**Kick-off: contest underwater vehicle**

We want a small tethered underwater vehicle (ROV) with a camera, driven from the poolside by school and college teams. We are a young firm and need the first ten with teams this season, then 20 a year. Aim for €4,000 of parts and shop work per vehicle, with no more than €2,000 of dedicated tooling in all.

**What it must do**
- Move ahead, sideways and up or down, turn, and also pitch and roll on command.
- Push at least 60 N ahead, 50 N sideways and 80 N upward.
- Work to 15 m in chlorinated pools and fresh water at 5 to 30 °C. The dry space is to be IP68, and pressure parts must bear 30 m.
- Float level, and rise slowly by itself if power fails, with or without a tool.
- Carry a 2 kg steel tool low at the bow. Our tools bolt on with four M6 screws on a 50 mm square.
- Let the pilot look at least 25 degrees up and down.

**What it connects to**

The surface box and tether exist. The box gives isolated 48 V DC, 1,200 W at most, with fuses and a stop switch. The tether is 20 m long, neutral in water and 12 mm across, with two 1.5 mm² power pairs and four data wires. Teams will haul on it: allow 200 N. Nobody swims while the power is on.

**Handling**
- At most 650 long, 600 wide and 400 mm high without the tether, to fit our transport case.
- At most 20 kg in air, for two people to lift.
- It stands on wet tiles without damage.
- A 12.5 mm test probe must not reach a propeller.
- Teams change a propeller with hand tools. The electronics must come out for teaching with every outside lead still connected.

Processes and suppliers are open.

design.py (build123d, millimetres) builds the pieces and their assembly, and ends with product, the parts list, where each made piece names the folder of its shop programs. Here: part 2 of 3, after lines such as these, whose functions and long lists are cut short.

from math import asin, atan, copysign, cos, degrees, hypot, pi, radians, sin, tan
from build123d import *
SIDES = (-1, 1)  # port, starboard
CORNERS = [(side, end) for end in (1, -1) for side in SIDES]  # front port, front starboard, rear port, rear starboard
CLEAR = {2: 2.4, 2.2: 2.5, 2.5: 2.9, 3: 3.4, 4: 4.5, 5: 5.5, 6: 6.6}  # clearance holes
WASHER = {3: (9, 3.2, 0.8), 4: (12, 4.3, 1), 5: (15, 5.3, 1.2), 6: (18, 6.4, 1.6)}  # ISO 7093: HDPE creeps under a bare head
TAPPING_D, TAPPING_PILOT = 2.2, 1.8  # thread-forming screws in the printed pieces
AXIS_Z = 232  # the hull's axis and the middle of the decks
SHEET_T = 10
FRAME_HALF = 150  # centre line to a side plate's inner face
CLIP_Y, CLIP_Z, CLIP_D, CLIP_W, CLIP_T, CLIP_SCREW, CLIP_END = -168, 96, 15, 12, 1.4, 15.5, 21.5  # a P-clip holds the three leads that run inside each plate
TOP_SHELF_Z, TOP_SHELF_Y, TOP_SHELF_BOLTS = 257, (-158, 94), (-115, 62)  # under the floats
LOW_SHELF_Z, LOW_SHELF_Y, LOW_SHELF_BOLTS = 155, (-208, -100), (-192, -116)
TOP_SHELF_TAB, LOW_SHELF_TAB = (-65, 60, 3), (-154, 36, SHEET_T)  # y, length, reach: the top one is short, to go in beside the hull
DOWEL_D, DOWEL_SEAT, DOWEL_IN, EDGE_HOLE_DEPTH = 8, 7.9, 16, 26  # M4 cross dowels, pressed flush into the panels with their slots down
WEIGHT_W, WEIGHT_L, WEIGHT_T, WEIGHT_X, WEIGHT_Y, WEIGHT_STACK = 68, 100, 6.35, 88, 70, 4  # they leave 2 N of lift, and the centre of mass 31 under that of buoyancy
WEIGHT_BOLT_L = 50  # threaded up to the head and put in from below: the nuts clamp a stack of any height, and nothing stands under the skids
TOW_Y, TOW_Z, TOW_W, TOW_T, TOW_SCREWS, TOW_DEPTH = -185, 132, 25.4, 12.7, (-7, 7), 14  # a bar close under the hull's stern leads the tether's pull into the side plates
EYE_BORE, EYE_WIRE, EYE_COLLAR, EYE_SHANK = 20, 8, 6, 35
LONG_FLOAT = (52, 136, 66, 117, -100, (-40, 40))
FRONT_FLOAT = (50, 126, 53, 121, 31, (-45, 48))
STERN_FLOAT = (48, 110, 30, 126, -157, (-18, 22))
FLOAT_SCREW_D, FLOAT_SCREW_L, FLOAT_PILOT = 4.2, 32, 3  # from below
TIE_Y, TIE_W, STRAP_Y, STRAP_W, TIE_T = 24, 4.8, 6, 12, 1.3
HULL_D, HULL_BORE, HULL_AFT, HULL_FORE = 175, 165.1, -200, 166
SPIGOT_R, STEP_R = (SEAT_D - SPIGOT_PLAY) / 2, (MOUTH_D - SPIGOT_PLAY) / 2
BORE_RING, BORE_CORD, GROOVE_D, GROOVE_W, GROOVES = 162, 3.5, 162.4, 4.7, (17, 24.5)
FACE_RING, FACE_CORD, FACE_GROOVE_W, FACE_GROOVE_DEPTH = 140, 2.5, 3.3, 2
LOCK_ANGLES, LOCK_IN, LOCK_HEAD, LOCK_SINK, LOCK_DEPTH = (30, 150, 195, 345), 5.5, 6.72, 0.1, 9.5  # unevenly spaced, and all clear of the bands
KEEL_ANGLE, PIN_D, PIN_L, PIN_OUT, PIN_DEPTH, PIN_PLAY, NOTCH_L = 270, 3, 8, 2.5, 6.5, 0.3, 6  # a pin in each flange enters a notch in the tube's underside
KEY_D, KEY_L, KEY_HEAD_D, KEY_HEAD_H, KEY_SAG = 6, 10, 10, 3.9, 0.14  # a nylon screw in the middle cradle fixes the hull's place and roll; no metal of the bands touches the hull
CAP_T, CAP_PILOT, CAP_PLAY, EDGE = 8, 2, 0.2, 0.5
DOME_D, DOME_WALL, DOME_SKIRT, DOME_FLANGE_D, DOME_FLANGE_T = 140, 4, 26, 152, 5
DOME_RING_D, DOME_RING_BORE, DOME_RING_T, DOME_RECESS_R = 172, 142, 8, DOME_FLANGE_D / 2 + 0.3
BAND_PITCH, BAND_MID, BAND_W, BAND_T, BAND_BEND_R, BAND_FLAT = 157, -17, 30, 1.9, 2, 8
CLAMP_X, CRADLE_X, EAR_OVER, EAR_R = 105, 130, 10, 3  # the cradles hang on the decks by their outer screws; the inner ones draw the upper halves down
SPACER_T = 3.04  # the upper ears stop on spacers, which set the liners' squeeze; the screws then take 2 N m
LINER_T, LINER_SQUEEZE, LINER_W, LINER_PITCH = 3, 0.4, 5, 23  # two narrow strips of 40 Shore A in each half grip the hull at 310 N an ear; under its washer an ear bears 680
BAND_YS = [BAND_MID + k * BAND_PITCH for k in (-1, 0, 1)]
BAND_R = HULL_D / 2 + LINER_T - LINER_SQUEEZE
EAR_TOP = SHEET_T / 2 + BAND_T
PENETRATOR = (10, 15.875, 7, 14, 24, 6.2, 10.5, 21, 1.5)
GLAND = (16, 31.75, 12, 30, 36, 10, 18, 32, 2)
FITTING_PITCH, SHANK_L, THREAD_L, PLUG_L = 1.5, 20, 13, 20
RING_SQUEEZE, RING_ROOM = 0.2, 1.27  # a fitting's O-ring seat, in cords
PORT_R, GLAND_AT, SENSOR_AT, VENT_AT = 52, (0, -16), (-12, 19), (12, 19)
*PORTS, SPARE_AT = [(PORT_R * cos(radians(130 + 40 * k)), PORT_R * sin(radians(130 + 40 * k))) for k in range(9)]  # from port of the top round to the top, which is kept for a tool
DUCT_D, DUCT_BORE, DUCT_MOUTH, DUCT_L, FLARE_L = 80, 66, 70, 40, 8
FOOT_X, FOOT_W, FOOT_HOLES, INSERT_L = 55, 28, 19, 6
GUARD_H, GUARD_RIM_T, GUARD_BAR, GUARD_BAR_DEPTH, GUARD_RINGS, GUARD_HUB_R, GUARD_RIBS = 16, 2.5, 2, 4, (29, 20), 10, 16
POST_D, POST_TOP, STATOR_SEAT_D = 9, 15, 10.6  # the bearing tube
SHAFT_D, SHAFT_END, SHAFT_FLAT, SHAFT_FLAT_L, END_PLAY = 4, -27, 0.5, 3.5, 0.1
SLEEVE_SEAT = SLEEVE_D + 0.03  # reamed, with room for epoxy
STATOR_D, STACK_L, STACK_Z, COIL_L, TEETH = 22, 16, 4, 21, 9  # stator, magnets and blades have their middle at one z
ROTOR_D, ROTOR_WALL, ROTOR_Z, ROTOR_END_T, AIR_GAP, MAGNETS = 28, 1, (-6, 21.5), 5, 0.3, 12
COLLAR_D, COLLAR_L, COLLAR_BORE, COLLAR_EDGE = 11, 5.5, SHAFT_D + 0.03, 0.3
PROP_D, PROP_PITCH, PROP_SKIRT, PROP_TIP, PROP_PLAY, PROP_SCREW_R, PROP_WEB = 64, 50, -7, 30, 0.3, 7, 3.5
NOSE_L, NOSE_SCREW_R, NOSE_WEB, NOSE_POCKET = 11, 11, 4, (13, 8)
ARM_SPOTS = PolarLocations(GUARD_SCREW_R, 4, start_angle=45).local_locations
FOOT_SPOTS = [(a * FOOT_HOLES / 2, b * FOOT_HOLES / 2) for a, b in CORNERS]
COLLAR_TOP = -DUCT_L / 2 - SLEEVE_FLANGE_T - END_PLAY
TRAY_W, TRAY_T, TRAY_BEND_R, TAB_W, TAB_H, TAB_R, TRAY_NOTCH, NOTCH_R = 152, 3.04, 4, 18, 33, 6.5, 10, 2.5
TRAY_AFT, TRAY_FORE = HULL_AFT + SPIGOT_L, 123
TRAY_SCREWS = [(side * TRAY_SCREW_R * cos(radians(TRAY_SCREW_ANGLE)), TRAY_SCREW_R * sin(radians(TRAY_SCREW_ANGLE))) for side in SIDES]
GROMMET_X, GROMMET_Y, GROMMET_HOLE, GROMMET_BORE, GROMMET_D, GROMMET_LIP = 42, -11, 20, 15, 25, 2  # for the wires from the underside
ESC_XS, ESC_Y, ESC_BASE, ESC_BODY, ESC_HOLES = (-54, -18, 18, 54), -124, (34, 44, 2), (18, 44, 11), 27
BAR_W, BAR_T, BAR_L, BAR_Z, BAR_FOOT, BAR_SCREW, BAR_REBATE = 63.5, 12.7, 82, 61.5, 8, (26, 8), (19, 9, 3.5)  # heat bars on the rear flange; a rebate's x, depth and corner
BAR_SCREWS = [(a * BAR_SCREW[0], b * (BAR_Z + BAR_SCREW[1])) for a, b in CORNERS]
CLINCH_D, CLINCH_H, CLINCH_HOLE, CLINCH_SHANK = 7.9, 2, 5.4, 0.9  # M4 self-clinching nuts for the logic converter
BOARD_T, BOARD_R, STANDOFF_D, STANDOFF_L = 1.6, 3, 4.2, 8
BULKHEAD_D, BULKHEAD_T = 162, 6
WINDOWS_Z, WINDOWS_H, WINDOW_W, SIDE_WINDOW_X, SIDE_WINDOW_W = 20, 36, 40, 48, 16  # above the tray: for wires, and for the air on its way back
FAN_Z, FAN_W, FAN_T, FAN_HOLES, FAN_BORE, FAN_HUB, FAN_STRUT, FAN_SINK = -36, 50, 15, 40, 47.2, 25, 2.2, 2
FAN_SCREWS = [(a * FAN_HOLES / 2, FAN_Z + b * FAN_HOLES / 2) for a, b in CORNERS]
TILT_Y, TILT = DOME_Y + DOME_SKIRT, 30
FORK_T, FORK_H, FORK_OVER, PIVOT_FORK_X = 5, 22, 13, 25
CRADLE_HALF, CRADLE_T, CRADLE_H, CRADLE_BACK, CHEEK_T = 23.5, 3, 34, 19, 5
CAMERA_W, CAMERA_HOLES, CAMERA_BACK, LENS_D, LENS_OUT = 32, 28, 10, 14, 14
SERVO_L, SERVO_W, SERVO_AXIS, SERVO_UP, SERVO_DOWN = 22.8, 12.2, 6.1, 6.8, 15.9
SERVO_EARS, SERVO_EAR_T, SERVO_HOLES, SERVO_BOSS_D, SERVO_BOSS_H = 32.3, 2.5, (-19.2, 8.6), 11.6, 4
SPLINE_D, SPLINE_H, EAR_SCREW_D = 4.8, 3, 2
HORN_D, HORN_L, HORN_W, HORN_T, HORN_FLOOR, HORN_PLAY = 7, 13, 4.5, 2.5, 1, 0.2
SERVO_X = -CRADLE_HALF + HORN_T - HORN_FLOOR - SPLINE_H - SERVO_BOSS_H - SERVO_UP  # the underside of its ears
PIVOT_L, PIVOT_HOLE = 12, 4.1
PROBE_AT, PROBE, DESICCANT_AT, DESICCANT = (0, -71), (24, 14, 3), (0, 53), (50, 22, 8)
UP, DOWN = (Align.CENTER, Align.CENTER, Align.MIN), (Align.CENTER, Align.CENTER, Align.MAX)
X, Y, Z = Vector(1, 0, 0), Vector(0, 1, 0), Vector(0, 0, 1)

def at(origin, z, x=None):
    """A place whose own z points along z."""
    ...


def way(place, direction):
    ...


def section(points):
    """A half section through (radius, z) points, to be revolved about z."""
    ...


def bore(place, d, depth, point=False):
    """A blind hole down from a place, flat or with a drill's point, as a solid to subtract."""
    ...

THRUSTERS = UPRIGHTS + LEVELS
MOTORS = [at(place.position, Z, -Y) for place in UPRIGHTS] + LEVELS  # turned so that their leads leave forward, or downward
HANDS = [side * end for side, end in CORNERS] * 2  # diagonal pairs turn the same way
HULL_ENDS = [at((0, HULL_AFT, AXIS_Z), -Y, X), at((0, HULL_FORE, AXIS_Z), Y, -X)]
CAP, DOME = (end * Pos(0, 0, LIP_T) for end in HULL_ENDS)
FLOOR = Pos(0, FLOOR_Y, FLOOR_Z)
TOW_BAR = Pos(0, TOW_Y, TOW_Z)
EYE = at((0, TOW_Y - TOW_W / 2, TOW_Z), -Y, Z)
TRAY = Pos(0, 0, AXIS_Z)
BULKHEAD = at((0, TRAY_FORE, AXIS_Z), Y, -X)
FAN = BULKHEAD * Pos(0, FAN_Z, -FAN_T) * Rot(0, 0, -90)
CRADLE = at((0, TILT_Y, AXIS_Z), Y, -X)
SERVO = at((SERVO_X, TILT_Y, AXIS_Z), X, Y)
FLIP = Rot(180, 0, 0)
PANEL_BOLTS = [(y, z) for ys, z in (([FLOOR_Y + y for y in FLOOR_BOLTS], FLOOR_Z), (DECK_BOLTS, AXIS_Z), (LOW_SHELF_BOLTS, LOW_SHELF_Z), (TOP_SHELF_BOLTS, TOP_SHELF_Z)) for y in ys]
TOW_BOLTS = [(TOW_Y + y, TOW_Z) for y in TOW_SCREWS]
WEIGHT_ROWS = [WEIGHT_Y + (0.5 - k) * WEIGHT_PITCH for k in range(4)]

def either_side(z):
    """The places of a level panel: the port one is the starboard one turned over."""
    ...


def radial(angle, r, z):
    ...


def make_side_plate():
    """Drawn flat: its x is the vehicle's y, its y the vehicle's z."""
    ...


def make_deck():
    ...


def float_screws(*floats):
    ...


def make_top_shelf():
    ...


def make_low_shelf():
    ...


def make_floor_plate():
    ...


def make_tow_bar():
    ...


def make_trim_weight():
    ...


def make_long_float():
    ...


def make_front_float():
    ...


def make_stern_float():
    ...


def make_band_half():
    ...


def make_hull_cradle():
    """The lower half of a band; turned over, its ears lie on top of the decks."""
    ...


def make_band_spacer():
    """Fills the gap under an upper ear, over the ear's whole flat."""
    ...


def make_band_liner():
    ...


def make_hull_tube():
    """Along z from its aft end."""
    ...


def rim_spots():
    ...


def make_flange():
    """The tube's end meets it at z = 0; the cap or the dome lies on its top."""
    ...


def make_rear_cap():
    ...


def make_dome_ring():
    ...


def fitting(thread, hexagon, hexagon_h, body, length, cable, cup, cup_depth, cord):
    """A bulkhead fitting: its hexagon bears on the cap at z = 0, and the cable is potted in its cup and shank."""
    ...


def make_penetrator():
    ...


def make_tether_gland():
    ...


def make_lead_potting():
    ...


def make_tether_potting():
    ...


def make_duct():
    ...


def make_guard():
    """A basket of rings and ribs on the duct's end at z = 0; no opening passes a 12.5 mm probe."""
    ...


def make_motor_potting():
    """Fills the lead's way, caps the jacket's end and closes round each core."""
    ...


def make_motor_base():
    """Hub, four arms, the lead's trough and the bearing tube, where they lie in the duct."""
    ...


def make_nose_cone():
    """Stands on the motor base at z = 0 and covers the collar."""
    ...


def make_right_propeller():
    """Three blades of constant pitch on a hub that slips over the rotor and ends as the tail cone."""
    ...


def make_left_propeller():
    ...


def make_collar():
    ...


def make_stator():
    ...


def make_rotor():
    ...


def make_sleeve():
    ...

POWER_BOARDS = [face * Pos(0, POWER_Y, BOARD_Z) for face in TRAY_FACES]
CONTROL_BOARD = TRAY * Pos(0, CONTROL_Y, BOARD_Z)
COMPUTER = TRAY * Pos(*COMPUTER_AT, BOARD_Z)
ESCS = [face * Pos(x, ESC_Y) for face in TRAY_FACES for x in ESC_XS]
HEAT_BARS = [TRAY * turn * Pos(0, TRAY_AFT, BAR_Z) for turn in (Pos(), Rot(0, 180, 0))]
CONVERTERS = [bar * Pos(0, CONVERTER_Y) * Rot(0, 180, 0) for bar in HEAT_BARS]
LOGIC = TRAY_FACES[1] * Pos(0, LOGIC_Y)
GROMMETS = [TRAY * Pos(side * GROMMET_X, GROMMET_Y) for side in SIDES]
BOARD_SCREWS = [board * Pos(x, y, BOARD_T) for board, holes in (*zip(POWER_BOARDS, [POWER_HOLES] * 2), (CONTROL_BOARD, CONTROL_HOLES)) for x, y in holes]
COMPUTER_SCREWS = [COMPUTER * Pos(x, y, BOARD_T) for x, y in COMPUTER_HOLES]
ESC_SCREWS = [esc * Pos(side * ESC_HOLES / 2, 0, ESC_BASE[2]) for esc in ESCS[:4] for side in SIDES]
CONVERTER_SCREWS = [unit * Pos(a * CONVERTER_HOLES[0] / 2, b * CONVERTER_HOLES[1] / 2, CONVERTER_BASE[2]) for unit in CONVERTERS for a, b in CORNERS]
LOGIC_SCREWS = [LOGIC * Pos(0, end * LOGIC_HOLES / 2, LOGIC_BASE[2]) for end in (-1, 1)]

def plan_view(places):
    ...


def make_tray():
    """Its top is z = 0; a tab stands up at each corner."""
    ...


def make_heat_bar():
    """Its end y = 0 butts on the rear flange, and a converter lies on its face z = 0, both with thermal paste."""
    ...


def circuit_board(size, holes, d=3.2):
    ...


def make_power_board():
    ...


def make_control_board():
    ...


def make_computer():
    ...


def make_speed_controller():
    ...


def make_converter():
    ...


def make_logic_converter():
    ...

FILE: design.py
# Camera head
def make_bulkhead():
    """Steadies the tray's front in the tube, carries the fan, and holds the camera in a fork; its z is forward and its x to port."""
    axis, servo_fork = TILT_Y - TRAY_FORE, -SERVO_X - SERVO_EAR_T
    with BuildPart() as bulkhead:
        Cylinder(BULKHEAD_D / 2, BULKHEAD_T, align=UP)
        chamfer(bulkhead.edges().filter_by(GeomType.CIRCLE), 0.8)
        with BuildSketch():
            with Locations((0, WINDOWS_Z)):
                RectangleRounded(WINDOW_W, WINDOWS_H, 8)
                with GridLocations(2 * SIDE_WINDOW_X, 0, 2, 1):
                    SlotOverall(WINDOWS_H, SIDE_WINDOW_W, rotation=90)
            with Locations((0, FAN_Z)):
                Circle(FAN_BORE / 2)
            with Locations(*TRAY_SCREWS):
                Circle(CLEAR[4] / 2)
        extrude(amount=BULKHEAD_T, mode=Mode.SUBTRACT)
        with Locations(*[(x, y, BULKHEAD_T) for x, y in FAN_SCREWS]):
            CounterBoreHole(CLEAR[4] / 2, 3.8, FAN_SINK)
        for x in (servo_fork - FORK_T, -PIVOT_FORK_X - FORK_T):
            with BuildSketch(Plane.YZ.offset(x)):
                Polygon((-FORK_H, BULKHEAD_T), (FORK_H, BULKHEAD_T), (FORK_H / 2, axis + FORK_OVER), (-FORK_H / 2, axis + FORK_OVER), align=None)
            extrude(amount=FORK_T)
        with Locations((servo_fork, 0, axis + SERVO_AXIS - SERVO_L / 2)):
            Box(3 * FORK_T, SERVO_W + 0.4, SERVO_L + 0.4, mode=Mode.SUBTRACT)
        add([bore(at((servo_fork, 0, axis + along), X), 0.85 * EAR_SCREW_D, 2 * FORK_T) for along in SERVO_HOLES], mode=Mode.SUBTRACT)
        add(bore(at((-PIVOT_FORK_X, 0, axis), X), PIVOT_HOLE, 2 * FORK_T), mode=Mode.SUBTRACT)
    return bulkhead.part


def horn_outline(plane, play=0):
    """The outline of the servo's single-arm horn; the arm points along -x."""
    with BuildSketch(plane) as outline:
        Circle((HORN_D + play) / 2)
        with Locations((-HORN_L / 2, 0)):
            SlotCenterToCenter(HORN_L, HORN_W + play)
    return outline.sketch


def make_camera_cradle():
    """Tilts about its x; z is the line of sight."""
    with BuildPart() as cradle:
        with Locations((0, 0, -CRADLE_BACK)):
            Box(2 * CRADLE_HALF, CRADLE_H, CRADLE_T, align=UP)
            with GridLocations(CAMERA_HOLES, CAMERA_HOLES, 2, 2):
                Cylinder(2.6, CRADLE_BACK - CAMERA_BACK, align=UP)
                Hole(TAPPING_PILOT / 2)
            Hole(7)  # the camera's lead
        for x in (-CRADLE_HALF, CRADLE_HALF - CHEEK_T):
            with BuildSketch(Plane.YZ.offset(x)):
                Circle(7)
                Polygon((-7, 0), (-11, -CRADLE_BACK), (11, -CRADLE_BACK), (7, 0), align=None)
            extrude(amount=CHEEK_T)
        servo_side = Plane((CRADLE_HALF, 0, 0), x_dir=Z, z_dir=X)
        extrude(horn_outline(servo_side, HORN_PLAY), -HORN_T, mode=Mode.SUBTRACT)  # the horn lies in this pocket and drives the cradle
        with Locations(servo_side):
            Hole(CLEAR[2] / 2, CHEEK_T)
        add(bore(at((-CRADLE_HALF, 0, 0), -X), SLEEVE_SEAT, CHEEK_T), mode=Mode.SUBTRACT)
    return cradle.part


def make_camera():
    with BuildPart() as camera:
        add(circuit_board((CAMERA_W, CAMERA_W), [(a * CAMERA_HOLES / 2, b * CAMERA_HOLES / 2) for a, b in CORNERS], 2.4))
        Box(LENS_D + 2, LENS_D + 2, 7, align=UP)
        Cylinder(LENS_D / 2, CAMERA_BACK + LENS_OUT, align=UP)  # M12 lens
        Box(9, 4, 4, align=DOWN)  # socket
        add(bore(Pos(0, 0, CAMERA_BACK + LENS_OUT), LENS_D - 4, 1), mode=Mode.SUBTRACT)
    return camera.part


def make_servo_case():
    with BuildPart() as case:
        with Locations((SERVO_AXIS - SERVO_L / 2, 0, 0)):
            Box(SERVO_EARS, SERVO_W, SERVO_EAR_T, align=UP)
            with Locations((0, 0, -SERVO_DOWN)):
                Box(SERVO_L, SERVO_W, SERVO_UP + SERVO_DOWN, align=UP)
        Cylinder(SERVO_BOSS_D / 2, SERVO_UP + SERVO_BOSS_H, align=UP)
        add(bore(Pos(0, 0, SERVO_UP + SERVO_BOSS_H), SPLINE_D + 0.1, 2), mode=Mode.SUBTRACT)
        with Locations(*[(x, 0) for x in SERVO_HOLES]):
            Hole(EAR_SCREW_D / 2 + 0.05)
    return case.part


def make_servo_output():
    with BuildPart() as output:
        with Locations((0, 0, SERVO_UP + SERVO_BOSS_H + SPLINE_H)):
            Cylinder(SPLINE_D / 2, SPLINE_H + 2, align=DOWN)
            Hole(1, SPLINE_H + 1.5)
    return output.part


def make_horn():
    """Its top is z = 0; the socket under it takes the servo's 21-tooth spline."""
    with BuildPart() as arm:
        extrude(horn_outline(Plane.XY), -HORN_T)
        Cylinder(HORN_D / 2, HORN_FLOOR + SPLINE_H - 0.5, align=DOWN)
        Hole(CLEAR[2] / 2)
        with Locations((0, 0, -HORN_FLOOR)):
            Cylinder(SPLINE_D / 2 + 0.01, SPLINE_H, align=DOWN, mode=Mode.SUBTRACT)
    return arm.part


# Other bought parts
def make_dome():
    with BuildPart() as dome:
        with BuildSketch(Plane.XZ):
            with Locations((0, DOME_SKIRT)):
                Circle(DOME_D / 2)
                Circle(DOME_D / 2 - DOME_WALL, mode=Mode.SUBTRACT)
                Rectangle(DOME_D, DOME_D, align=Align.MIN, mode=Mode.INTERSECT)
            with Locations((DOME_D / 2 - DOME_WALL, 0)):
                Rectangle(DOME_WALL, DOME_SKIRT, align=Align.MIN)
                Rectangle((DOME_FLANGE_D - DOME_D) / 2 + DOME_WALL, DOME_FLANGE_T, align=Align.MIN)
        revolve(axis=Axis.Z)
    return dome.part


def make_fan_frame():
    """It blows toward -z; its leads leave at -y."""
    with BuildPart() as frame:
        with BuildSketch():
            RectangleRounded(FAN_W, FAN_W, 4.2)
            Circle(FAN_BORE / 2, mode=Mode.SUBTRACT)
            with GridLocations(FAN_HOLES, FAN_HOLES, 2, 2):
                Circle(2.15, mode=Mode.SUBTRACT)
        extrude(amount=FAN_T)
        with BuildSketch():  # the motor's base on three struts
            Circle(FAN_HUB / 2)
            with PolarLocations(FAN_BORE / 4, 3, start_angle=-90):
                Rectangle(FAN_BORE / 2 + 1, 3.8)
        extrude(amount=FAN_STRUT)
    return frame.part


def make_fan_rotor():
    low, high = FAN_STRUT + 0.4, FAN_T - 0.5
    with BuildPart() as rotor:
        with Locations((0, 0, (low + high) / 2)):
            with PolarLocations((FAN_BORE + FAN_HUB) / 4, 7):
                Box(FAN_BORE / 3, 14, 0.8, rotation=(45, 0, 0))
            Cylinder(FAN_BORE / 2 - 0.7, high - low, mode=Mode.INTERSECT)
            Cylinder(FAN_HUB / 2, high - low)
    return rotor.part


def make_grommet():
    with BuildPart() as grommet:
        with Locations((0, 0, GROMMET_LIP / 2), (0, 0, -TRAY_T - GROMMET_LIP / 2)):
            Cylinder(GROMMET_D / 2, GROMMET_LIP)
        fillet(grommet.edges().filter_by(GeomType.CIRCLE), 0.8)
        Cylinder(GROMMET_HOLE / 2, TRAY_T, align=DOWN)
        Hole(GROMMET_BORE / 2)
    return grommet.part


def make_p_clip():
    """Closed; the leads run along y, and the screw is at +x."""
    outer = CLIP_D / 2 + CLIP_T
    with BuildPart() as clip:
        with BuildSketch(Plane.XZ):
            Rectangle(CLIP_END, 2 * CLIP_T, align=Align.MIN)
            with Locations((0, outer)):
                Circle(outer)
                Circle(CLIP_D / 2, mode=Mode.SUBTRACT)
        extrude(amount=CLIP_W / 2, both=True)
        fillet(clip.edges().filter_by(Axis.Z).group_by(Axis.X)[-1], 4)
        with Locations((CLIP_SCREW, 0)):
            Hole(WASHER[5][1] / 2)
    return clip.part


def make_blind_fitting():
    """The outside of the depth sensor, the vent plug and the blank plug."""
    return fitting(*PENETRATOR[:4], PLUG_L, 0, 0, 0, 0)


def make_pad(size):
    with BuildPart() as pad:
        Box(*size, align=UP)
        fillet(pad.edges().filter_by(Axis.Z), 3)
    return pad.part


def make_tie(width, head):
    """Drawn tight round the front float and its shelf; the shelf's top is z = 0."""
    with BuildPart() as tie:
        with BuildSketch(Plane.XZ):
            with Locations((0, (FRONT_FLOAT[2] - SHEET_T) / 2)):
                RectangleRounded(FRONT_FLOAT[0] + 2 * TIE_T, FRONT_FLOAT[2] + SHEET_T + 2 * TIE_T, TIE_T)
                Rectangle(FRONT_FLOAT[0], FRONT_FLOAT[2] + SHEET_T, mode=Mode.SUBTRACT)
        extrude(amount=width / 2, both=True)
        if head:
            with Locations((0, 0, FRONT_FLOAT[2])):
                Box(8, 7.9, 5.6, align=UP)
    return tie.part


def make_eye_bolt():
    with BuildPart() as eye:
        Cylinder(EYE_BORE / 2, EYE_COLLAR, align=UP)
        Cylinder(3, EYE_SHANK, align=DOWN)
        with Locations(at((0, 0, EYE_COLLAR + EYE_BORE / 2 + EYE_WIRE / 2), X)):
            Torus((EYE_BORE + EYE_WIRE) / 2, EYE_WIRE / 2)
    return eye.part


def make_cross_dowel():
    with BuildPart() as dowel:
        Cylinder(DOWEL_D / 2, SHEET_T)
        with Locations(Plane.YZ):
            Hole(2)
        with Locations((0, 0, -SHEET_T / 2)):
            Box(DOWEL_D, 1.2, 2.4, mode=Mode.SUBTRACT)
    return dowel.part


def make_ring(outside, inside, length, align=UP):
    with BuildPart() as ring:
        Cylinder(outside / 2, length, align=align)
        if inside:
            Hole(inside / 2)
    return ring.part


def make_clinch_nut():
    with BuildPart() as nut:
        Cylinder(CLINCH_D / 2, CLINCH_H, align=UP)
        Cylinder(CLINCH_HOLE / 2, CLINCH_SHANK, align=DOWN)
        Hole(2)
    return nut.part


def make_o_ring(inside, cord):
    with BuildPart() as ring:
        Torus((inside + cord) / 2, cord / 2)
    return ring.part


def socket_screw(d, length, head, top, key):
    with BuildPart() as screw:
        revolve(section([(0, -length), (0.38 * d, -length), (d / 2, 0.12 * d - length), *head, (0, top)]), Axis.Z)
        with BuildSketch(Plane.XY.offset(top)):
            RegularPolygon(key / 2, 6, major_radius=False)
        extrude(amount=-0.45 * d, mode=Mode.SUBTRACT)
    return screw.part


def make_cap_screw(d, length):
    head, key = {2: (3.8, 1.5), 2.5: (4.5, 2), 3: (5.5, 2.5), 4: (7, 3), 5: (8.5, 4), 6: (10, 5)}[d]
    return socket_screw(d, length, [(d / 2, 0), (head / 2, 0), (head / 2, 0.9 * d), (0.45 * head, d)], d, key)


def make_countersunk_screw(d, length):
    return socket_screw(d, length, [(d / 2, -0.62 * d), (1.12 * d, 0)], 0, 2)


def make_set_screw(d, length):
    return socket_screw(d, length, [(d / 2, 0)], 0, d / 2)


def make_tapping_screw(d, length):
    with BuildPart() as screw:
        revolve(section([(0, -length), (0.1 * d, -length), (d / 2, 0.8 * d - length), (d / 2, 0), (0.95 * d, 0), (0.95 * d, 0.48 * d), (0.63 * d, 0.83 * d), (0, 0.83 * d)]), Axis.Z)
        with Locations((0, 0, 0.83 * d)), PolarLocations(0, 2, angular_range=180):
            Box(d, 0.25 * d, 0.9 * d, mode=Mode.SUBTRACT)
    return screw.part


def make_hexagon_bolt(d, length):
    flats, height = {6: (10, 4)}[d]
    with BuildPart() as bolt:
        with BuildSketch():
            RegularPolygon(flats / 2, 6, major_radius=False)
        extrude(amount=height)
        Cylinder(d / 2, length, align=DOWN)
        chamfer(bolt.edges().sort_by(Axis.Z)[0], 0.1 * d)
    return bolt.part


def make_key_screw():
    with BuildPart() as screw:
        Cylinder(KEY_HEAD_D / 2, KEY_HEAD_H, align=UP)
        Cylinder(KEY_D / 2, KEY_L, align=DOWN)
        chamfer(screw.edges().filter_by(GeomType.CIRCLE).group_by(Axis.Z)[0] + screw.edges().group_by(Axis.Z)[-1], 0.3)
        with Locations((0, 0, KEY_HEAD_H)):
            Box(2 * KEY_HEAD_D, 1.6, 1.6, align=DOWN, mode=Mode.SUBTRACT)
    return screw.part


def make_nut(d, plain=False):
    """Nylon-insert or plain nuts to M6, thin nuts for the fittings."""
    flats, height, overall = {3: (5.5, 2.4, 4), 4: (7, 3.2, 5), 5: (8, 4.7, 6.2), 6: (10, 5.2, 7), 10: (16, 5, 5), 16: (24, 8, 8)}[d]
    with BuildPart() as nut:
        with BuildSketch():
            RegularPolygon(flats / 2, 6, major_radius=False)
        extrude(amount=height)
        Cylinder(0.46 * flats, height if plain else overall, align=UP)
        Hole(d / 2)
    return nut.part


if __name__ == "__main__":
    def on_thrusters(*places, hand=None, frames=THRUSTERS):
        return [thruster * place for thruster, turn in zip(frames, HANDS) if hand in (None, turn) for place in places]

    def copies(piece, places):
        return [place * piece for place in places]

    def float_places(block, shelf_z):
        return [Pos(side * block[3], block[4], shelf_z + SHEET_T / 2) for side in SIDES]

    def on_washers(d, places):
        return [place * Pos(0, 0, WASHER[d][2]) for place in places]

    nose_end = Pos(0, 0, -DUCT_L / 2) * FLIP
    tail_end = Pos(0, 0, DUCT_L / 2)
    band_places = [Pos(0, y, AXIS_Z) * turn for turn in (FLIP, Pos()) for y in BAND_YS]
    cradle_bolts, clamp_bolts = ([Pos(side * x, y, AXIS_Z) for side in SIDES for y in BAND_YS] for x in (CRADLE_X, CLAMP_X))
    under_decks = [place * Pos(0, 0, -SHEET_T / 2) * FLIP for place in cradle_bolts + clamp_bolts]
    over_ears = [place * Pos(0, 0, EAR_TOP + SPACER_T + BAND_T) for place in clamp_bolts]
    weight_bolts = [FLOOR * Pos(side * WEIGHT_X, y) for side in SIDES for y in WEIGHT_ROWS[:2]]
    small_ports = [CAP * Pos(x, y, CAP_T) for x, y in (*PORTS, SENSOR_AT, VENT_AT, SPARE_AT)]
    gland = CAP * Pos(*GLAND_AT, CAP_T)
    inside_cap = Pos(0, 0, -CAP_T - CAP_PILOT) * FLIP
    lock_screws = [end * radial(angle, HULL_D / 2 - LOCK_SINK, -LOCK_IN) for end in HULL_ENDS for angle in LOCK_ANGLES]
    tray_feet = Pos(0, 0, -BOARD_T - STANDOFF_L)
    float_screw_places = [Pos(side * x, y, z - SHEET_T / 2) * FLIP for blocks, z in (((STERN_FLOAT,), LOW_SHELF_Z), ((LONG_FLOAT, FRONT_FLOAT), TOP_SHELF_Z))
                          for side in SIDES for x, y in float_screws(*blocks)]
    front_floats = [Pos(side * FRONT_FLOAT[3], 0, TOP_SHELF_Z + SHEET_T / 2) for side in SIDES]
    flange = make_flange()
    over_weights = [place * Pos(0, 0, SHEET_T / 2 + WEIGHT_STACK * WEIGHT_T) for place in weight_bolts]
    under_floor = [place * Pos(0, 0, -SHEET_T / 2) * FLIP for place in weight_bolts]
    frame_seats, tow_seats = ([at((side * (FRAME_HALF + SHEET_T), y, z), side * X) for side in SIDES for y, z in bolts] for bolts in (PANEL_BOLTS, TOW_BOLTS))
    foot_seats = on_thrusters(*[at((FOOT_X + SHEET_T, a, b), X) for a, b in FOOT_SPOTS])
    clips = [at((side * FRAME_HALF, CLIP_Y, CLIP_Z), -side * X, Z) for side in SIDES]
    clip_seats = [place * Pos(CLIP_SCREW, 0, -SHEET_T) * FLIP for place in clips]

    assembly = Compound(children=[
        *copies(make_side_plate(), [at((x, 0, 0), X, Y) for x in (-FRAME_HALF - SHEET_T, FRAME_HALF)]),  # Side plate
        FLOOR * make_floor_plate(),  # Floor plate-1
        *copies(make_deck(), either_side(AXIS_Z)),  # Deck
        *copies(make_low_shelf(), either_side(LOW_SHELF_Z)),  # Low shelf
        *copies(make_top_shelf(), either_side(TOP_SHELF_Z)),  # Top shelf
        *copies(make_cross_dowel(), [Pos(side * (FRAME_HALF - DOWEL_IN), y, z) for side in SIDES for y, z in PANEL_BOLTS]),  # Cross dowel
        *copies(make_ring(*WASHER[4]), frame_seats + tow_seats),  # Frame washer
        *copies(make_cap_screw(4, 30), on_washers(4, frame_seats)),  # Frame screw
        *copies(make_p_clip(), clips),  # Lead clip
        *copies(make_ring(*WASHER[5]), clip_seats),  # Clip washer
        *copies(make_cap_screw(5, 25), on_washers(5, clip_seats)),  # Clip screw
        *copies(make_nut(5), [place * Pos(CLIP_SCREW, 0, 2 * CLIP_T) for place in clips]),  # Clip nut
        TOW_BAR * make_tow_bar(),  # Tow bar-1
        *copies(make_cap_screw(4, 20), on_washers(4, tow_seats)),  # Tow bar screw
        EYE * make_eye_bolt(),  # Eye bolt-1
        EYE * Pos(0, 0, -TOW_W) * FLIP * make_nut(6),  # Eye nut-1
        *copies(make_trim_weight(), [FLOOR * Pos(side * WEIGHT_X, WEIGHT_Y, SHEET_T / 2 + k * WEIGHT_T) for k in range(WEIGHT_STACK) for side in SIDES]),  # Trim weight
        *copies(make_ring(*WASHER[6]), over_weights + under_floor),  # Floor washer
        *copies(make_hexagon_bolt(6, WEIGHT_BOLT_L), on_washers(6, under_floor)),  # Weight screw
        *copies(make_nut(6), on_washers(6, over_weights)),  # Floor nut
        *copies(make_long_float(), float_places(LONG_FLOAT, TOP_SHELF_Z)),  # Long float
        *copies(make_front_float(), float_places(FRONT_FLOAT, TOP_SHELF_Z)),  # Front float
        *copies(make_stern_float(), float_places(STERN_FLOAT, LOW_SHELF_Z)),  # Stern float
        *copies(make_tapping_screw(FLOAT_SCREW_D, FLOAT_SCREW_L), float_screw_places),  # Float screw
        *copies(make_tie(TIE_W, True), [place * Pos(0, TIE_Y) for place in front_floats]),  # Float tie
        front_floats[0] * Pos(0, STRAP_Y) * make_tie(STRAP_W, False),  # Float strap-1
        *copies(make_hull_cradle(), band_places[:3]),  # Hull cradle
        *copies(make_band_half(), band_places[3:]),  # Band half
        *copies(make_band_liner(), [place * Pos(0, end * LINER_PITCH / 2) for place in band_places for end in (-1, 1)]),  # Band liner
        *copies(make_cap_screw(5, 22), [place * Pos(0, 0, EAR_TOP) for place in cradle_bolts]),  # Cradle screw
        *copies(make_band_spacer(), [place * Pos(0, 0, EAR_TOP) for place in clamp_bolts]),  # Band spacer
        *copies(make_cap_screw(5, 30), on_washers(5, over_ears)),  # Band screw
        *copies(make_ring(*WASHER[5]), under_decks + over_ears),  # Band washer
        *copies(make_nut(5), on_washers(5, under_decks)),  # Band nut
        Pos(0, BAND_MID, AXIS_Z - BAND_R + KEY_SAG) * make_key_screw(),  # Key screw-1
        band_places[1] * Pos(0, 0, BAND_R + BAND_T) * make_nut(KEY_D, plain=True),  # Key nut-1

        at((0, HULL_AFT, AXIS_Z), Y, -X) * make_hull_tube(),  # Hull tube-1
        HULL_ENDS[0] * flange,  # Rear flange-1
        HULL_ENDS[1] * flange,  # Front flange-1
        *copies(make_o_ring(BORE_RING, BORE_CORD), [end * Pos(0, 0, -z) for end in HULL_ENDS for z in GROOVES]),  # Bore O-ring
        *copies(make_o_ring(FACE_RING, FACE_CORD), [end * Pos(0, 0, -FACE_GROOVE_DEPTH / 2) for end in (CAP, DOME)]),  # Face O-ring
        *copies(make_countersunk_screw(3, 10), lock_screws),  # Lock screw
        *copies(make_ring(PIN_D, 0, PIN_L), [end * radial(KEEL_ANGLE, STEP_R + PIN_OUT - PIN_L, -LOCK_IN) for end in HULL_ENDS]),  # Flange pin
        CAP * make_rear_cap(),  # Rear cap-1
        DOME * make_dome(),  # Dome-1
        DOME * make_dome_ring(),  # Dome ring-1
        *copies(make_cap_screw(3, 14), [end * Pos(0, 0, t) * place for end, t in ((CAP, CAP_T), (DOME, DOME_RING_T)) for place in rim_spots()]),  # Rim screw
        *copies(make_penetrator(), small_ports[:8]),  # Penetrator
        small_ports[8] * make_blind_fitting(),  # Depth sensor-1
        small_ports[9] * make_blind_fitting(),  # Vent plug-1
        small_ports[10] * make_blind_fitting(),  # Blank plug-1
        *copies(make_o_ring(PENETRATOR[0], PENETRATOR[-1]), [place * Pos(0, 0, -PENETRATOR[-1] * (1 - RING_SQUEEZE) / 2) for place in small_ports]),  # Port O-ring
        *copies(make_nut(PENETRATOR[0]), [place * inside_cap for place in small_ports]),  # Port nut
        *copies(make_lead_potting(), small_ports[:8]),  # Lead potting
        gland * make_tether_gland(),  # Tether gland-1
        gland * Pos(0, 0, -GLAND[-1] * (1 - RING_SQUEEZE) / 2) * make_o_ring(GLAND[0], GLAND[-1]),  # Gland O-ring-1
        gland * inside_cap * make_nut(GLAND[0]),  # Gland nut-1
        gland * make_tether_potting(),  # Tether potting-1

        *copies(make_duct(), THRUSTERS),  # Duct
        *copies(make_guard(), on_thrusters(nose_end, tail_end)),  # Guard
        *copies(make_motor_base(), MOTORS),  # Motor base

        *copies(make_stator(), on_thrusters(Pos(0, 0, STACK_Z), frames=MOTORS)),  # Stator
        *copies(make_motor_potting(), MOTORS),  # Motor potting
        *copies(make_sleeve(), on_thrusters(nose_end, Pos(0, 0, POST_TOP))),  # Sleeve
        *copies(make_rotor(), THRUSTERS),  # Rotor
        *copies(make_collar(), on_thrusters(Pos(0, 0, COLLAR_TOP))),  # Collar
        *copies(make_set_screw(3, 4), on_thrusters(radial(0, SHAFT_D / 2 - SHAFT_FLAT + 4, COLLAR_TOP - COLLAR_L / 2))),  # Collar screw
        *copies(make_right_propeller(), on_thrusters(Pos(), hand=1)),  # Right propeller
        *copies(make_left_propeller(), on_thrusters(Pos(), hand=-1)),  # Left propeller
        *copies(make_cap_screw(3, 8), on_thrusters(*[Pos(0, side * PROP_SCREW_R, ROTOR_Z[1] + PROP_WEB) for side in SIDES])),  # Propeller screw
        *copies(make_nose_cone(), on_thrusters(nose_end, frames=MOTORS)),  # Nose cone
        *copies(make_tapping_screw(TAPPING_D, 9.5), on_thrusters(*[nose_end * Pos(0, side * NOSE_SCREW_R, NOSE_WEB) for side in SIDES], frames=MOTORS)),  # Cone screw
        *copies(make_tapping_screw(TAPPING_D, 13), on_thrusters(*[end * Pos(0, 0, GUARD_RIM_T) * place for end in (nose_end, tail_end) for place in ARM_SPOTS])),  # Guard screw
        *copies(make_ring(4, 3, INSERT_L, DOWN), on_thrusters(*[at((FOOT_X, a, b), X) for a, b in FOOT_SPOTS])),  # Foot insert
        *copies(make_ring(*WASHER[3]), foot_seats),  # Foot washer
        *copies(make_cap_screw(3, 16), on_washers(3, foot_seats)),  # Foot screw

        TRAY * make_tray(),  # Tray-1
        *copies(make_cap_screw(4, 12), [at((x, TRAY_AFT + TRAY_T, AXIS_Z + z), Y) for x, z in TRAY_SCREWS]),  # Tray screw
        *copies(make_grommet(), GROMMETS),  # Grommet
        *copies(make_ring(STANDOFF_D, 3, STANDOFF_L), [place * tray_feet for place in BOARD_SCREWS]),  # Board standoff
        *copies(make_ring(STANDOFF_D, 2.5, STANDOFF_L), [place * tray_feet for place in COMPUTER_SCREWS]),  # Computer standoff
        *copies(make_power_board(), POWER_BOARDS),  # Power board
        CONTROL_BOARD * make_control_board(),  # Control board-1
        *copies(make_cap_screw(3, 8), BOARD_SCREWS),  # Board screw
        COMPUTER * make_computer(),  # Computer-1
        *copies(make_cap_screw(2.5, 6), COMPUTER_SCREWS),  # Computer screw
        *copies(make_speed_controller(), ESCS),  # Speed controller
        *copies(make_cap_screw(3, 12), ESC_SCREWS),  # Controller screw
        *copies(make_nut(3), [place * Pos(0, 0, -2 * ESC_BASE[2] - TRAY_T) * FLIP for place in ESC_SCREWS]),  # Controller nut
        *copies(make_heat_bar(), HEAT_BARS),  # Heat bar
        *copies(make_cap_screw(4, 16), [at((x, TRAY_AFT + BAR_FOOT, AXIS_Z + z), Y) for x, z in BAR_SCREWS]),  # Heat bar screw
        *copies(make_converter(), CONVERTERS),  # Converter
        *copies(make_cap_screw(4, 8), CONVERTER_SCREWS),  # Converter screw
        LOGIC * make_logic_converter(),  # Logic converter-1
        *copies(make_clinch_nut(), [TRAY * Pos(x, y) for x, y in plan_view(LOGIC_SCREWS)]),  # Converter nut
        *copies(make_cap_screw(4, 8), LOGIC_SCREWS),  # Logic screw
        BULKHEAD * make_bulkhead(),  # Bulkhead-1
        *copies(make_cap_screw(4, 16), [BULKHEAD * Pos(x, y, BULKHEAD_T) for x, y in TRAY_SCREWS]),  # Bulkhead screw
        *copies(make_nut(4), [BULKHEAD * Pos(x, y, -TRAY_T) * FLIP for x, y in TRAY_SCREWS]),  # Bulkhead nut
        FAN * make_fan_frame(),  # Fan frame-1
        FAN * make_fan_rotor(),  # Fan rotor-1
        *copies(make_cap_screw(4, 25), [BULKHEAD * Pos(x, y, BULKHEAD_T - FAN_SINK) for x, y in FAN_SCREWS]),  # Fan screw
        *copies(make_nut(4), [BULKHEAD * Pos(x, y, -FAN_T) * FLIP for x, y in FAN_SCREWS]),  # Fan nut
        BULKHEAD * Pos(*PROBE_AT) * FLIP * make_pad(PROBE),  # Leak probe-1
        BULKHEAD * Pos(*DESICCANT_AT) * FLIP * make_pad(DESICCANT),  # Desiccant-1
        SERVO * make_servo_case(),  # Servo case-1
        SERVO * make_servo_output(),  # Servo output-1
        at((HORN_T - CRADLE_HALF, TILT_Y, AXIS_Z), X, Y) * make_horn(),  # Horn-1
        *copies(make_tapping_screw(EAR_SCREW_D, 8), [SERVO * Pos(x, 0) * FLIP for x in SERVO_HOLES]),  # Servo screw
        CRADLE * make_camera_cradle(),  # Camera cradle-1
        at((CHEEK_T - CRADLE_HALF, TILT_Y, AXIS_Z), X) * make_cap_screw(2, 6),  # Spline screw-1
        at((CRADLE_HALF, TILT_Y, AXIS_Z), X) * make_sleeve(),  # Pivot sleeve-1
        at((PIVOT_FORK_X + FORK_T + 1, TILT_Y, AXIS_Z), -X) * make_ring(SHAFT_D, 0, PIVOT_L),  # Pivot pin-1
        CRADLE * Pos(0, 0, -CAMERA_BACK) * make_camera(),  # Camera-1
        *copies(make_tapping_screw(TAPPING_D, 6.5), [CRADLE * Pos(a * CAMERA_HOLES / 2, b * CAMERA_HOLES / 2, BOARD_T - CAMERA_BACK) for a, b in CORNERS]),  # Camera screw
    ])

    def made(folder, material, finish, **more):
        return {"folder": folder, "material": material, "finish": finish, **more}

    def standard(name):
        return {"bought": name, "material": "stainless steel 316", "finish": "stainless steel"}

    def unit(name, material, finish, grams, **more):
        return {"bought": name, "material": material, "finish": finish, "grams": grams, **more}

    def thread(male, d, pitch, start, end):
        return {"male": male, "d": d, "pitch": pitch, "from": start, "to": end}

    def washer(d, grams):
        return unit(f"large washer ISO7093 M{d}, {WASHER[d][0]} x {WASHER[d][2]}, stainless A4", "stainless steel 316", "stainless steel", grams)

    def seal(inside, cord):
        return {"bought": f"ORING {inside}x{cord}", "material": "rubber NBR", "finish": "black rubber"}

    BLACK, FOAM, ALUMINIUM = "#14161a plastic", "#dcb884 plastic", "aluminium 6061-T6"
    MOTOR = "flooded brushless outrunner motor 2216, 600 KV, 12 V 15 A, 0.23 N m, with flush holes"
    SERVO_NAME = "hobby servo micro 13 g, metal gears, 0.18 N m"
    FAN_NAME = "axial fan 50 x 50 x 15, 12 V 1.4 W, 21 m3/h"
    SLEEVE = unit("flanged plain bush 4 x 5.5 x 6, flange 9.5, PPS, for use under water", "pps with solid lubricant", "dark grey plastic", 0.15)
    port_thread, gland_thread = ([thread(True, kind[0], FITTING_PITCH, [0, 0, THREAD_L - SHANK_L], [0, 0, -SHANK_L])] for kind in (PENETRATOR, GLAND))
    pieces = {
        "Side plate": made("side_plate", "HDPE", BLACK),
        "Floor plate": made("floor_plate", "HDPE", BLACK),
        "Deck": made("deck", "HDPE", BLACK),
        "Low shelf": made("low_shelf", "HDPE", BLACK),
        "Top shelf": made("top_shelf", "HDPE", BLACK),
        "Trim weight": made("trim_weight", "stainless steel 316", "stainless steel"),
        "Tow bar": made("tow_bar", ALUMINIUM, "black anodised"),
        "Long float": made("long_float", "foam", FOAM),  # all three are rigid closed-cell polyurethane, 200 kg/m3
        "Front float": made("front_float", "foam", FOAM),
        "Stern float": made("stern_float", "foam", FOAM),
        "Band half": made("band_half", "stainless steel 316", "stainless steel"),
        "Hull cradle": made("hull_cradle", "stainless steel 316", "stainless steel"),
        "Band spacer": made("band_spacer", "stainless steel 316", "stainless steel"),
        "Band liner": made("band_liner", "rubber EPDM", "black rubber"),
        "Hull tube": made("hull_tube", ALUMINIUM, "black anodised"),
        "Rear flange": made("flange", ALUMINIUM, "aluminium"),
        "Front flange": made("flange", ALUMINIUM, "black anodised"),
        "Rear cap": made("rear_cap", ALUMINIUM, "#1f2c44 anodised"),
        "Dome ring": made("dome_ring", ALUMINIUM, "black anodised"),
        "Penetrator": made("penetrator", ALUMINIUM, "black anodised", threads=port_thread),
        "Tether gland": made("tether_gland", ALUMINIUM, "#2463e0 anodised", threads=gland_thread),
        "Duct": made("duct", "PETG", BLACK),
        "Guard": made("guard", "ABS", BLACK),
        "Motor base": made("motor_base", "PETG", BLACK),
        "Nose cone": made("nose_cone", "PETG", BLACK),
        "Right propeller": made("right_propeller", "resin", BLACK),
        "Left propeller": made("left_propeller", "resin", BLACK),
        "Collar": made("collar", "stainless steel 316", "stainless steel"),
        "Tray": made("tray", "aluminium 5052-H32", "aluminium"),
        "Heat bar": made("heat_bar", ALUMINIUM, "aluminium"),
        "Power board": made("power_board", "FR4", "green"),
        "Control board": made("control_board", "FR4", "green"),
        "Bulkhead": made("bulkhead", "PETG", BLACK),
        "Camera cradle": made("camera_cradle", "PETG", BLACK),
        "Dome": unit("dome port 140 x 4, flange 152, 50 m", "acrylic", "clear", 205),
        "Stator": unit(MOTOR, "copper on silicon steel", "copper", 36),
        "Rotor": unit(MOTOR, "stainless steel 316", "stainless steel", 40,
                      threads=[thread(False, 3, 0.5, [0, side * PROP_SCREW_R, ROTOR_Z[1]], [0, side * PROP_SCREW_R, ROTOR_Z[1] - ROTOR_END_T]) for side in SIDES]),
        "Sleeve": SLEEVE,
        "Pivot sleeve": SLEEVE,
        "Speed controller": unit("reversible brushless speed controller 12 V 30 A, with current limit and stall cut-out", "aluminium", "#2463e0 anodised", 28),
        "Converter": unit("potted isolated DC-DC converter, cooled through its base, 36 to 60 V in, 12 V 60 A out, 90 A peak, 96% efficient", "aluminium", "aluminium", 160),
        "Logic converter": unit("potted isolated DC-DC converter with input fuse, 18 to 75 V in, 12 V 2 A out", "aluminium", "aluminium", 80),
        "Fan frame": unit(FAN_NAME, "pbt, glass-filled", "black plastic", 18.6),
        "Fan rotor": unit(FAN_NAME, "pbt, glass-filled, on a steel ring magnet", "dark grey plastic", 12.8),
        "Computer": unit("single-board computer 85 x 56, 5 V 4 W", "FR4", "green", 50),
        "Camera": unit("USB camera module 32 x 32, M12 lens, 5 V 1 W", "FR4", "black plastic", 16),
        "Servo case": unit(SERVO_NAME, "pa6, glass-filled", "black plastic", 12.7),
        "Servo output": unit(SERVO_NAME, "brass", "brass", 0.7, threads=[thread(False, 2, 0.4, [0, 0, SERVO_UP + SERVO_BOSS_H + SPLINE_H], [0, 0, SERVO_UP + SERVO_BOSS_H - 1.5])]),
        "Depth sensor": unit("depth sensor 30 bar, M10 bulkhead, 3.3 V", "aluminium", "#2463e0 anodised", 14, threads=port_thread),
        "Vent plug": unit("enclosure vent with plug, M10 bulkhead", "aluminium", "#2463e0 anodised", 12, threads=port_thread),
        "Blank plug": unit("blank penetrator, M10 bulkhead", "aluminium", "black anodised", 12, threads=port_thread),
        "Leak probe": unit("leak probe, self-adhesive", "FR4", "red plastic", 2),
        "Desiccant": unit("silica gel sachet 5 g, self-adhesive", "card", "white plastic", 6),
        "Lead potting": unit("potting epoxy", "resin", "black plastic", 1.9),
        "Tether potting": unit("potting epoxy", "resin", "black plastic", 8.7),
        "Motor potting": unit("potting epoxy", "resin", "black plastic", 2.2),
        "Float tie": unit("cable tie 4.8 x 300, nylon, 220 N", "pa66", "black plastic", 2, flexible=True),
        "Float strap": unit("hook-and-loop strap 12 x 300", "fabric", "black plastic", 3),
        "Lead clip": unit("nylon P-clip 15 mm, 12 wide, M5, black", "pa6", "black plastic", 1.57, flexible=True),
        "Grommet": unit("rubber grommet for a 20 mm hole, 20 x 15, 3 mm panel", "rubber", "black rubber", 2.17, flexible=True),
        "Foot washer": washer(3, 0.35),
        "Frame washer": washer(4, 0.78),
        "Band washer": washer(5, 1.5),
        "Clip washer": washer(5, 1.5),
        "Floor washer": washer(6, 2.8),
        "Key screw": unit(f"nylon cheese-head screw DIN 84 M{KEY_D} x {KEY_L}", "pa66", "black plastic", 0.6, threads=[thread(True, KEY_D, 1, [0, 0, 0], [0, 0, -KEY_L])]),
        "Key nut": unit(f"nylon hexagon nut DIN 934 M{KEY_D}", "pa66", "black plastic", 0.35, threads=[thread(False, KEY_D, 1, [0, 0, 0], [0, 0, 5.2])]),
        "Eye bolt": unit(f"eye bolt M6 x {EYE_SHANK}, 75 kg, stainless A4", "stainless steel 316", "stainless steel", 55, threads=[thread(True, 6, 1, [0, 0, 0], [0, 0, -EYE_SHANK])]),  # long shank
        "Cross dowel": unit("cross dowel barrel nut M4, 8 x 10, slotted, stainless", "stainless steel 316", "stainless steel", 3, threads=[thread(False, 4, 0.7, [-4, 0, 0], [4, 0, 0])]),
        "Servo screw": unit("thread-forming screw 2 x 8", "stainless steel 304", "stainless steel", 0.2, threads=[thread(True, EAR_SCREW_D, -0.8, [0, 0, 0], [0, 0, -8])]),
        "Horn": unit("single-arm horn 15 for a 21-tooth 4.8 spline", "aluminium", "aluminium", 0.6),
        "Bore O-ring": seal(BORE_RING, BORE_CORD),
        "Face O-ring": seal(FACE_RING, FACE_CORD),
        "Port O-ring": seal(PENETRATOR[0], PENETRATOR[-1]),
        "Gland O-ring": seal(GLAND[0], GLAND[-1]),
        "Foot insert": {"bought": "INSERT M3x6"},
        "Converter nut": {"bought": "CLINCH M4"},
        "Board standoff": {"bought": "STANDOFF M3x8"},
        "Computer standoff": {"bought": "STANDOFF M2.5x8"},
        **{name: standard(size) for name, size in {
            "Frame screw": "ISO4762 M4x30", "Weight screw": f"ISO4017 M6x{WEIGHT_BOLT_L}", "Floor nut": "ISO7040 M6", "Float screw": "TAPPING 4.2x32",
            "Band screw": "ISO4762 M5x30", "Band nut": "ISO7040 M5", "Lock screw": "ISO10642 M3x10", "Rim screw": "ISO4762 M3x14",
            "Port nut": "ISO4035 M10", "Gland nut": "ISO4035 M16x1.5", "Collar screw": "ISO4026 M3x4", "Propeller screw": "ISO4762 M3x8",
            "Cone screw": "TAPPING 2.2x9.5", "Guard screw": "TAPPING 2.2x13", "Foot screw": "ISO4762 M3x16", "Tray screw": "ISO4762 M4x12",
            "Board screw": "ISO4762 M3x8", "Computer screw": "ISO4762 M2.5x6", "Controller screw": "ISO4762 M3x12", "Controller nut": "ISO10511 M3",
            "Converter screw": "ISO4762 M4x8", "Bulkhead screw": "ISO4762 M4x16", "Bulkhead nut": "ISO10511 M4", "Spline screw": "ISO4762 M2x6",
            "Pivot pin": "ISO2338 4x12", "Camera screw": "TAPPING 2.2x6.5", "Fan screw": "ISO4762 M4x25", "Fan nut": "ISO10511 M4",
            "Clip screw": "ISO4762 M5x25", "Clip nut": "ISO7040 M5", "Tow bar screw": "ISO4762 M4x20", "Eye nut": "ISO7040 M6",
            "Cradle screw": "ISO4762 M5x22", "Flange pin": "ISO2338 3x8",
            "Heat bar screw": "ISO4762 M4x16", "Logic screw": "ISO4762 M4x8"}.items()},
    }

    def named(piece, *numbers):
        return [f"{piece}-{n}" for n in numbers]

    def run(piece, first, last):
        return named(piece, *range(first, last + 1))

    def share(piece, each, k):
        """The copies of the k-th set, counted from 0."""
        return run(piece, k * each + 1, (k + 1) * each)

    def put(names, direction=None, travel=40):
        step = {"put": [names] if isinstance(names, str) else names}
        return step if direction is None else {**step, "from": list(direction), "travel": travel}

    def put_along(name, *moves):
        return {"put": [name], "path": [list(move) for move in moves]}

    def propeller(k):
        return f"{'Right' if HANDS[k] > 0 else 'Left'} propeller-{HANDS[:k + 1].count(HANDS[k])}"

    AXES = [f"{kind} {'front' if end > 0 else 'rear'} {'starboard' if side > 0 else 'port'}" for kind in ("upright", "level") for side, end in CORNERS]
    bodies = {"frame": ["Floor plate-1"],
              **{axis: [f"Rotor-{k + 1}", propeller(k), f"Collar-{k + 1}", f"Collar screw-{k + 1}", *share("Propeller screw", 2, k)] for k, axis in enumerate(AXES)},
              "camera": ["Camera cradle-1", "Camera-1", "Servo output-1", "Horn-1", "Spline screw-1", "Pivot sleeve-1", *run("Camera screw", 1, 4)],
              "fan": ["Fan rotor-1"]}
    joints = [{"name": axis, "type": "hinge", "on": "frame", "moves": axis, "at": list(place.position), "axis": list(way(place, Z))} for axis, place in zip(AXES, THRUSTERS)]
    joints.append({"name": "camera tilt", "type": "hinge", "on": "frame", "moves": "camera", "at": [0, TILT_Y, AXIS_Z], "axis": [1, 0, 0], "range": [-TILT, TILT]})
    joints.append({"name": "fan", "type": "hinge", "on": "frame", "moves": "fan", "at": list(FAN.position), "axis": [0, 1, 0]})  # runs whenever the power is on
    # 600 KV is 0.0159 N m an ampere: 14.5 A gives 0.23 N m at 5,400 rpm on 12 V, and the propeller about 40 N bare, 27 N behind its guards.
    drives = [{"joint": axis, "by": [f"Stator-{k + 1}", f"Rotor-{k + 1}"], "rated": 0.23, "peak": 0.35, "speed": 5400 * 6} for k, axis in enumerate(AXES)]
    drives.append({"joint": "camera tilt", "by": ["Servo case-1", "Servo output-1"], "rated": 0.06, "peak": 0.18, "speed": 600})

    BANDS = run("Hull cradle", 1, 3) + run("Band half", 1, 3)
    PANELS = [panel for n in (1, 2) for panel in ("Floor plate-1", f"Deck-{n}", f"Low shelf-{n}", f"Top shelf-{n}")]

    joins = [
        *[[f"Stator-{k + 1}", f"Motor base-{k + 1}", "glue"] for k in range(8)],
        *[[sleeve, f"Motor base-{k + 1}", "glue"] for k in range(8) for sleeve in share("Sleeve", 2, k)],
        *[[insert, f"Duct-{k + 1}", "press"] for k in range(8) for insert in share("Foot insert", 4, k)],  # knurled and melted in
        *[[liner, half, "glue"] for k, half in enumerate(BANDS) for liner in share("Band liner", 2, k)],
        *[[dowel, panel, "press"] for k, panel in enumerate(PANELS) for dowel in share("Cross dowel", 2, k)],
        ["Flange pin-1", "Rear flange-1", "press"], ["Flange pin-2", "Front flange-1", "press"],
        *[[f"Motor potting-{n}", f"Motor base-{n}", "glue"] for n in range(1, 9)],
        *[[f"Lead potting-{n}", f"Penetrator-{n}", "glue"] for n in range(1, 9)],
        ["Tether potting-1", "Tether gland-1", "glue"],
        *[[part, "Tray-1", "press"] for part in run("Board standoff", 1, 12) + run("Computer standoff", 1, 4) + run("Converter nut", 1, 2)],  # self-clinching
        *[[grommet, "Tray-1", "snap"] for grommet in run("Grommet", 1, 2)],
        ["Leak probe-1", "Bulkhead-1", "glue"], ["Desiccant-1", "Bulkhead-1", "glue"],
        ["Pivot pin-1", "Bulkhead-1", "glue"], ["Pivot sleeve-1", "Camera cradle-1", "glue"],
        ["Float tie-1", "Front float-1", "tie"], ["Float tie-2", "Front float-2", "tie"], ["Float strap-1", "Front float-1", "tie"],  # ratchet ties and a hook-and-loop strap
    ]

    def thruster_steps(k):
        n, tail, foot = k + 1, way(THRUSTERS[k], Z), way(THRUSTERS[k], X)
        (nose_sleeve, rotor_sleeve), (nose_guard, tail_guard) = share("Sleeve", 2, k), share("Guard", 2, k)
        return [
            {"group": f"duct {n}", "steps": [put(f"Duct-{n}"), put(share("Foot insert", 4, k), foot, 15)]},
            {"group": AXES[k], "steps": [
                put(f"Motor base-{n}"), put(f"Stator-{n}", tail), {"put": [f"Motor potting-{n}"], "in_place": "poured"},
                put(rotor_sleeve, tail), put(nose_sleeve, -tail), put(f"Rotor-{n}", tail, 50),
                put(f"Collar-{n}", -tail), put(f"Collar screw-{n}", foot), put(propeller(k), tail), put(share("Propeller screw", 2, k), tail),
                put(f"Nose cone-{n}", -tail), put(share("Cone screw", 2, k), -tail), put(f"@duct {n}", tail, 60),
                put(nose_guard, -tail), put(share("Guard screw", 4, 2 * k), -tail), put(tail_guard, tail), put(share("Guard screw", 4, 2 * k + 1), tail)]},
            put(f"@{AXES[k]}", -foot, 100) if k < 4 else put_along(f"@{AXES[k]}", -Z * 10, X * CORNERS[k - 4][0] * 120),
            put(share("Foot washer", 4, k), foot, 30), put(share("Foot screw", 4, k), foot, 30)]

    def panel_screws(k):
        """The screws of the k-th panel (floor, deck, low shelf, top shelf) on each side."""
        return [put(share(piece, 2, 4 * n + k), X * side) for n, side in enumerate(SIDES) for piece in ("Frame washer", "Frame screw")]

    def clip_steps(n, side):
        return [put(f"Clip washer-{n}", X * side), put(f"Clip screw-{n}", X * side), put(f"Lead clip-{n}", X * -side), put(f"Clip nut-{n}", X * -side)]

    def shelf_steps(n, side):
        low, top = f"low shelf {n + 1}", f"top shelf {n + 1}"
        return [
            {"group": low, "steps": [put(f"Low shelf-{n + 1}"), put(share("Cross dowel", 2, 4 * n + 2), -Z), put(f"Stern float-{n + 1}", Z), put(share("Float screw", 2, n), -Z)]},
            put_along(f"@{low}", X * -side * (LOW_SHELF_TAB[2] + 0.5), -Y * 150),
            {"group": top, "steps": [
                put(f"Top shelf-{n + 1}"), put(share("Cross dowel", 2, 4 * n + 3), -Z), put(f"Long float-{n + 1}", Z), put(f"Front float-{n + 1}", Z),
                put(share("Float screw", 4, n + 1), -Z), {"put": [f"Float tie-{n + 1}", *["Float strap-1"] * (side < 0)], "in_place": "tied"}]},
            put_along(f"@{top}", X * -side * (TOP_SHELF_TAB[2] + 0.3), Z * 100)]

    def flange_steps(n, out):
        return [put(("Rear flange-1", "Front flange-1")[n]), put(f"Flange pin-{n + 1}", -Z),
                put(share("Bore O-ring", 1, 2 * n), -out), put(share("Bore O-ring", 1, 2 * n + 1), -out), put(f"Face O-ring-{n + 1}", out)]

    order = [
        put("Floor plate-1"), put(named("Cross dowel", 1, 2, 9, 10), -Z),
        *[put(share("Trim weight", 2, k), Z) for k in range(WEIGHT_STACK)], put(run("Floor washer", 5, 8), -Z), put(run("Weight screw", 1, 4), -Z, 60),
        put(run("Floor washer", 1, 4), Z), put(run("Floor nut", 1, 4), Z),
        put("Side plate-1", -X), put("Side plate-2", X), *panel_screws(0),
        *[{"group": f"deck {n + 1}", "steps": [put(f"Deck-{n + 1}"), put(share("Cross dowel", 2, 4 * n + 1), -Z)]} for n in range(2)],
        *[put_along(f"@deck {n + 1}", X * -side * 90, Z * 100) for n, side in enumerate(SIDES)], *panel_screws(1),
        *[step for k in range(8) for step in thruster_steps(k)], *[step for n, side in enumerate(SIDES, 1) for step in clip_steps(n, side)],
        {"group": "tow bar", "steps": [put("Tow bar-1"), put("Eye bolt-1", -Y), put("Eye nut-1", Y)]}, put("@tow bar", -Y, 60),
        *[put(share(piece, 2, first + n), X * side) for n, side in enumerate(SIDES) for piece, first in (("Frame washer", len(PANELS)), ("Tow bar screw", 0))],
        {"group": "cap", "steps": [
            put("Rear cap-1"), put([*run("Port O-ring", 1, 11), "Gland O-ring-1"], -Y),
            put("Tether gland-1", -Y), put("Gland nut-1", Y), put(["Depth sensor-1", "Vent plug-1"], -Y), put(run("Port nut", 9, 10), Y),
            put([*run("Penetrator", 1, 8), "Blank plug-1"], -Y), put([*run("Port nut", 1, 8), "Port nut-11"], Y),
            {"put": [*run("Lead potting", 1, 8), "Tether potting-1"], "in_place": "poured"}]},
        {"group": "tray", "steps": [
            put("Tray-1"), put([*run("Board standoff", 1, 4), *run("Board standoff", 9, 12), *run("Computer standoff", 1, 4)], -Z),
            put([*run("Board standoff", 5, 8), *run("Converter nut", 1, 2)], Z),
            put(run("Grommet", 1, 2), Z)]},  # each is pushed in folded, and springs open in its hole
        {"group": "cradle", "steps": [put("Camera cradle-1"), put("Pivot sleeve-1", X), put("Horn-1", -X)]},
        {"group": "camera head", "steps": [
            put("Bulkhead-1"), put(["Fan frame-1", "Fan rotor-1"], -Y), put(run("Fan screw", 1, 4), Y), put(run("Fan nut", 1, 4), -Y),
            put("@cradle", Y, 60), put(["Servo case-1", "Servo output-1"], -X), put(run("Servo screw", 1, 2), -X),
            put_along("Spline screw-1", X * 12, Y * 40), put("Pivot pin-1", X), put("Camera-1", Y), put(run("Camera screw", 1, 4), Y), put(["Leak probe-1", "Desiccant-1"], -Y)]},
        *[{"group": f"converter {n + 1}", "steps": [put(f"Heat bar-{n + 1}"), put(f"Converter-{n + 1}", inward), put(share("Converter screw", 4, n), inward)]} for n, inward in enumerate((-Z, Z))],
        {"group": "stern", "steps": [
            *flange_steps(0, -Y), put("@cap", -Y), put(run("Rim screw", 1, 8), -Y), put("@tray", Y), put(run("Tray screw", 1, 2), Y),
            put(run("Speed controller", 1, 4), Z), put(run("Speed controller", 5, 8), -Z), put(run("Controller screw", 1, 8), Z), put(run("Controller nut", 1, 8), -Z),
            put(["Logic converter-1", "Power board-2"], -Z), put([*run("Logic screw", 1, 2), *run("Board screw", 5, 8)], -Z),
            put(["Power board-1", "Control board-1", "Computer-1"], Z), put([*run("Board screw", 1, 4), *run("Board screw", 9, 12), *run("Computer screw", 1, 4)], Z),
            put("@converter 1", Z), put("@converter 2", -Z), put(run("Heat bar screw", 1, 4), Y, 90),
            put("@camera head", Y), put(run("Bulkhead screw", 1, 2), Y), put(run("Bulkhead nut", 1, 2), -Y)]},
        {"group": "bow", "steps": [*flange_steps(1, Y), put("Dome-1", Y), put("Dome ring-1", Y, 110), put(run("Rim screw", 9, 16), Y)]},
        {"group": "hull", "steps": [
            put("Hull tube-1"), put("@stern", -Y, 440), put("@bow", Y, 100), *[put(f"Lock screw-{k + 1}", way(place, Z)) for k, place in enumerate(lock_screws)]]},
        *[{"group": f"band {k + 1}", "steps": [put(half), put(share("Band liner", 2, k), Z if k < 3 else -Z, 90)]} for k, half in enumerate(BANDS)],
        *[put(f"@band {n}", Z, 200) for n in (1, 2, 3)], put([*run("Cradle screw", 1, 6), "Key screw-1"], Z),
        put(run("Band washer", 1, 6), -Z, 20), put([*run("Band nut", 1, 6), "Key nut-1"], -Z, 20),
        put("@hull", Z, 200), put(run("Band spacer", 1, 6), Z), *[put(f"@band {n}", Z, 100) for n in (4, 5, 6)],
        put(run("Band washer", 13, 18), Z), put(run("Band screw", 1, 6), Z), put(run("Band washer", 7, 12), -Z, 20), put(run("Band nut", 7, 12), -Z, 20),
        *[step for n, side in enumerate(SIDES) for step in shelf_steps(n, side)], *panel_screws(2), *panel_screws(3),
    ]
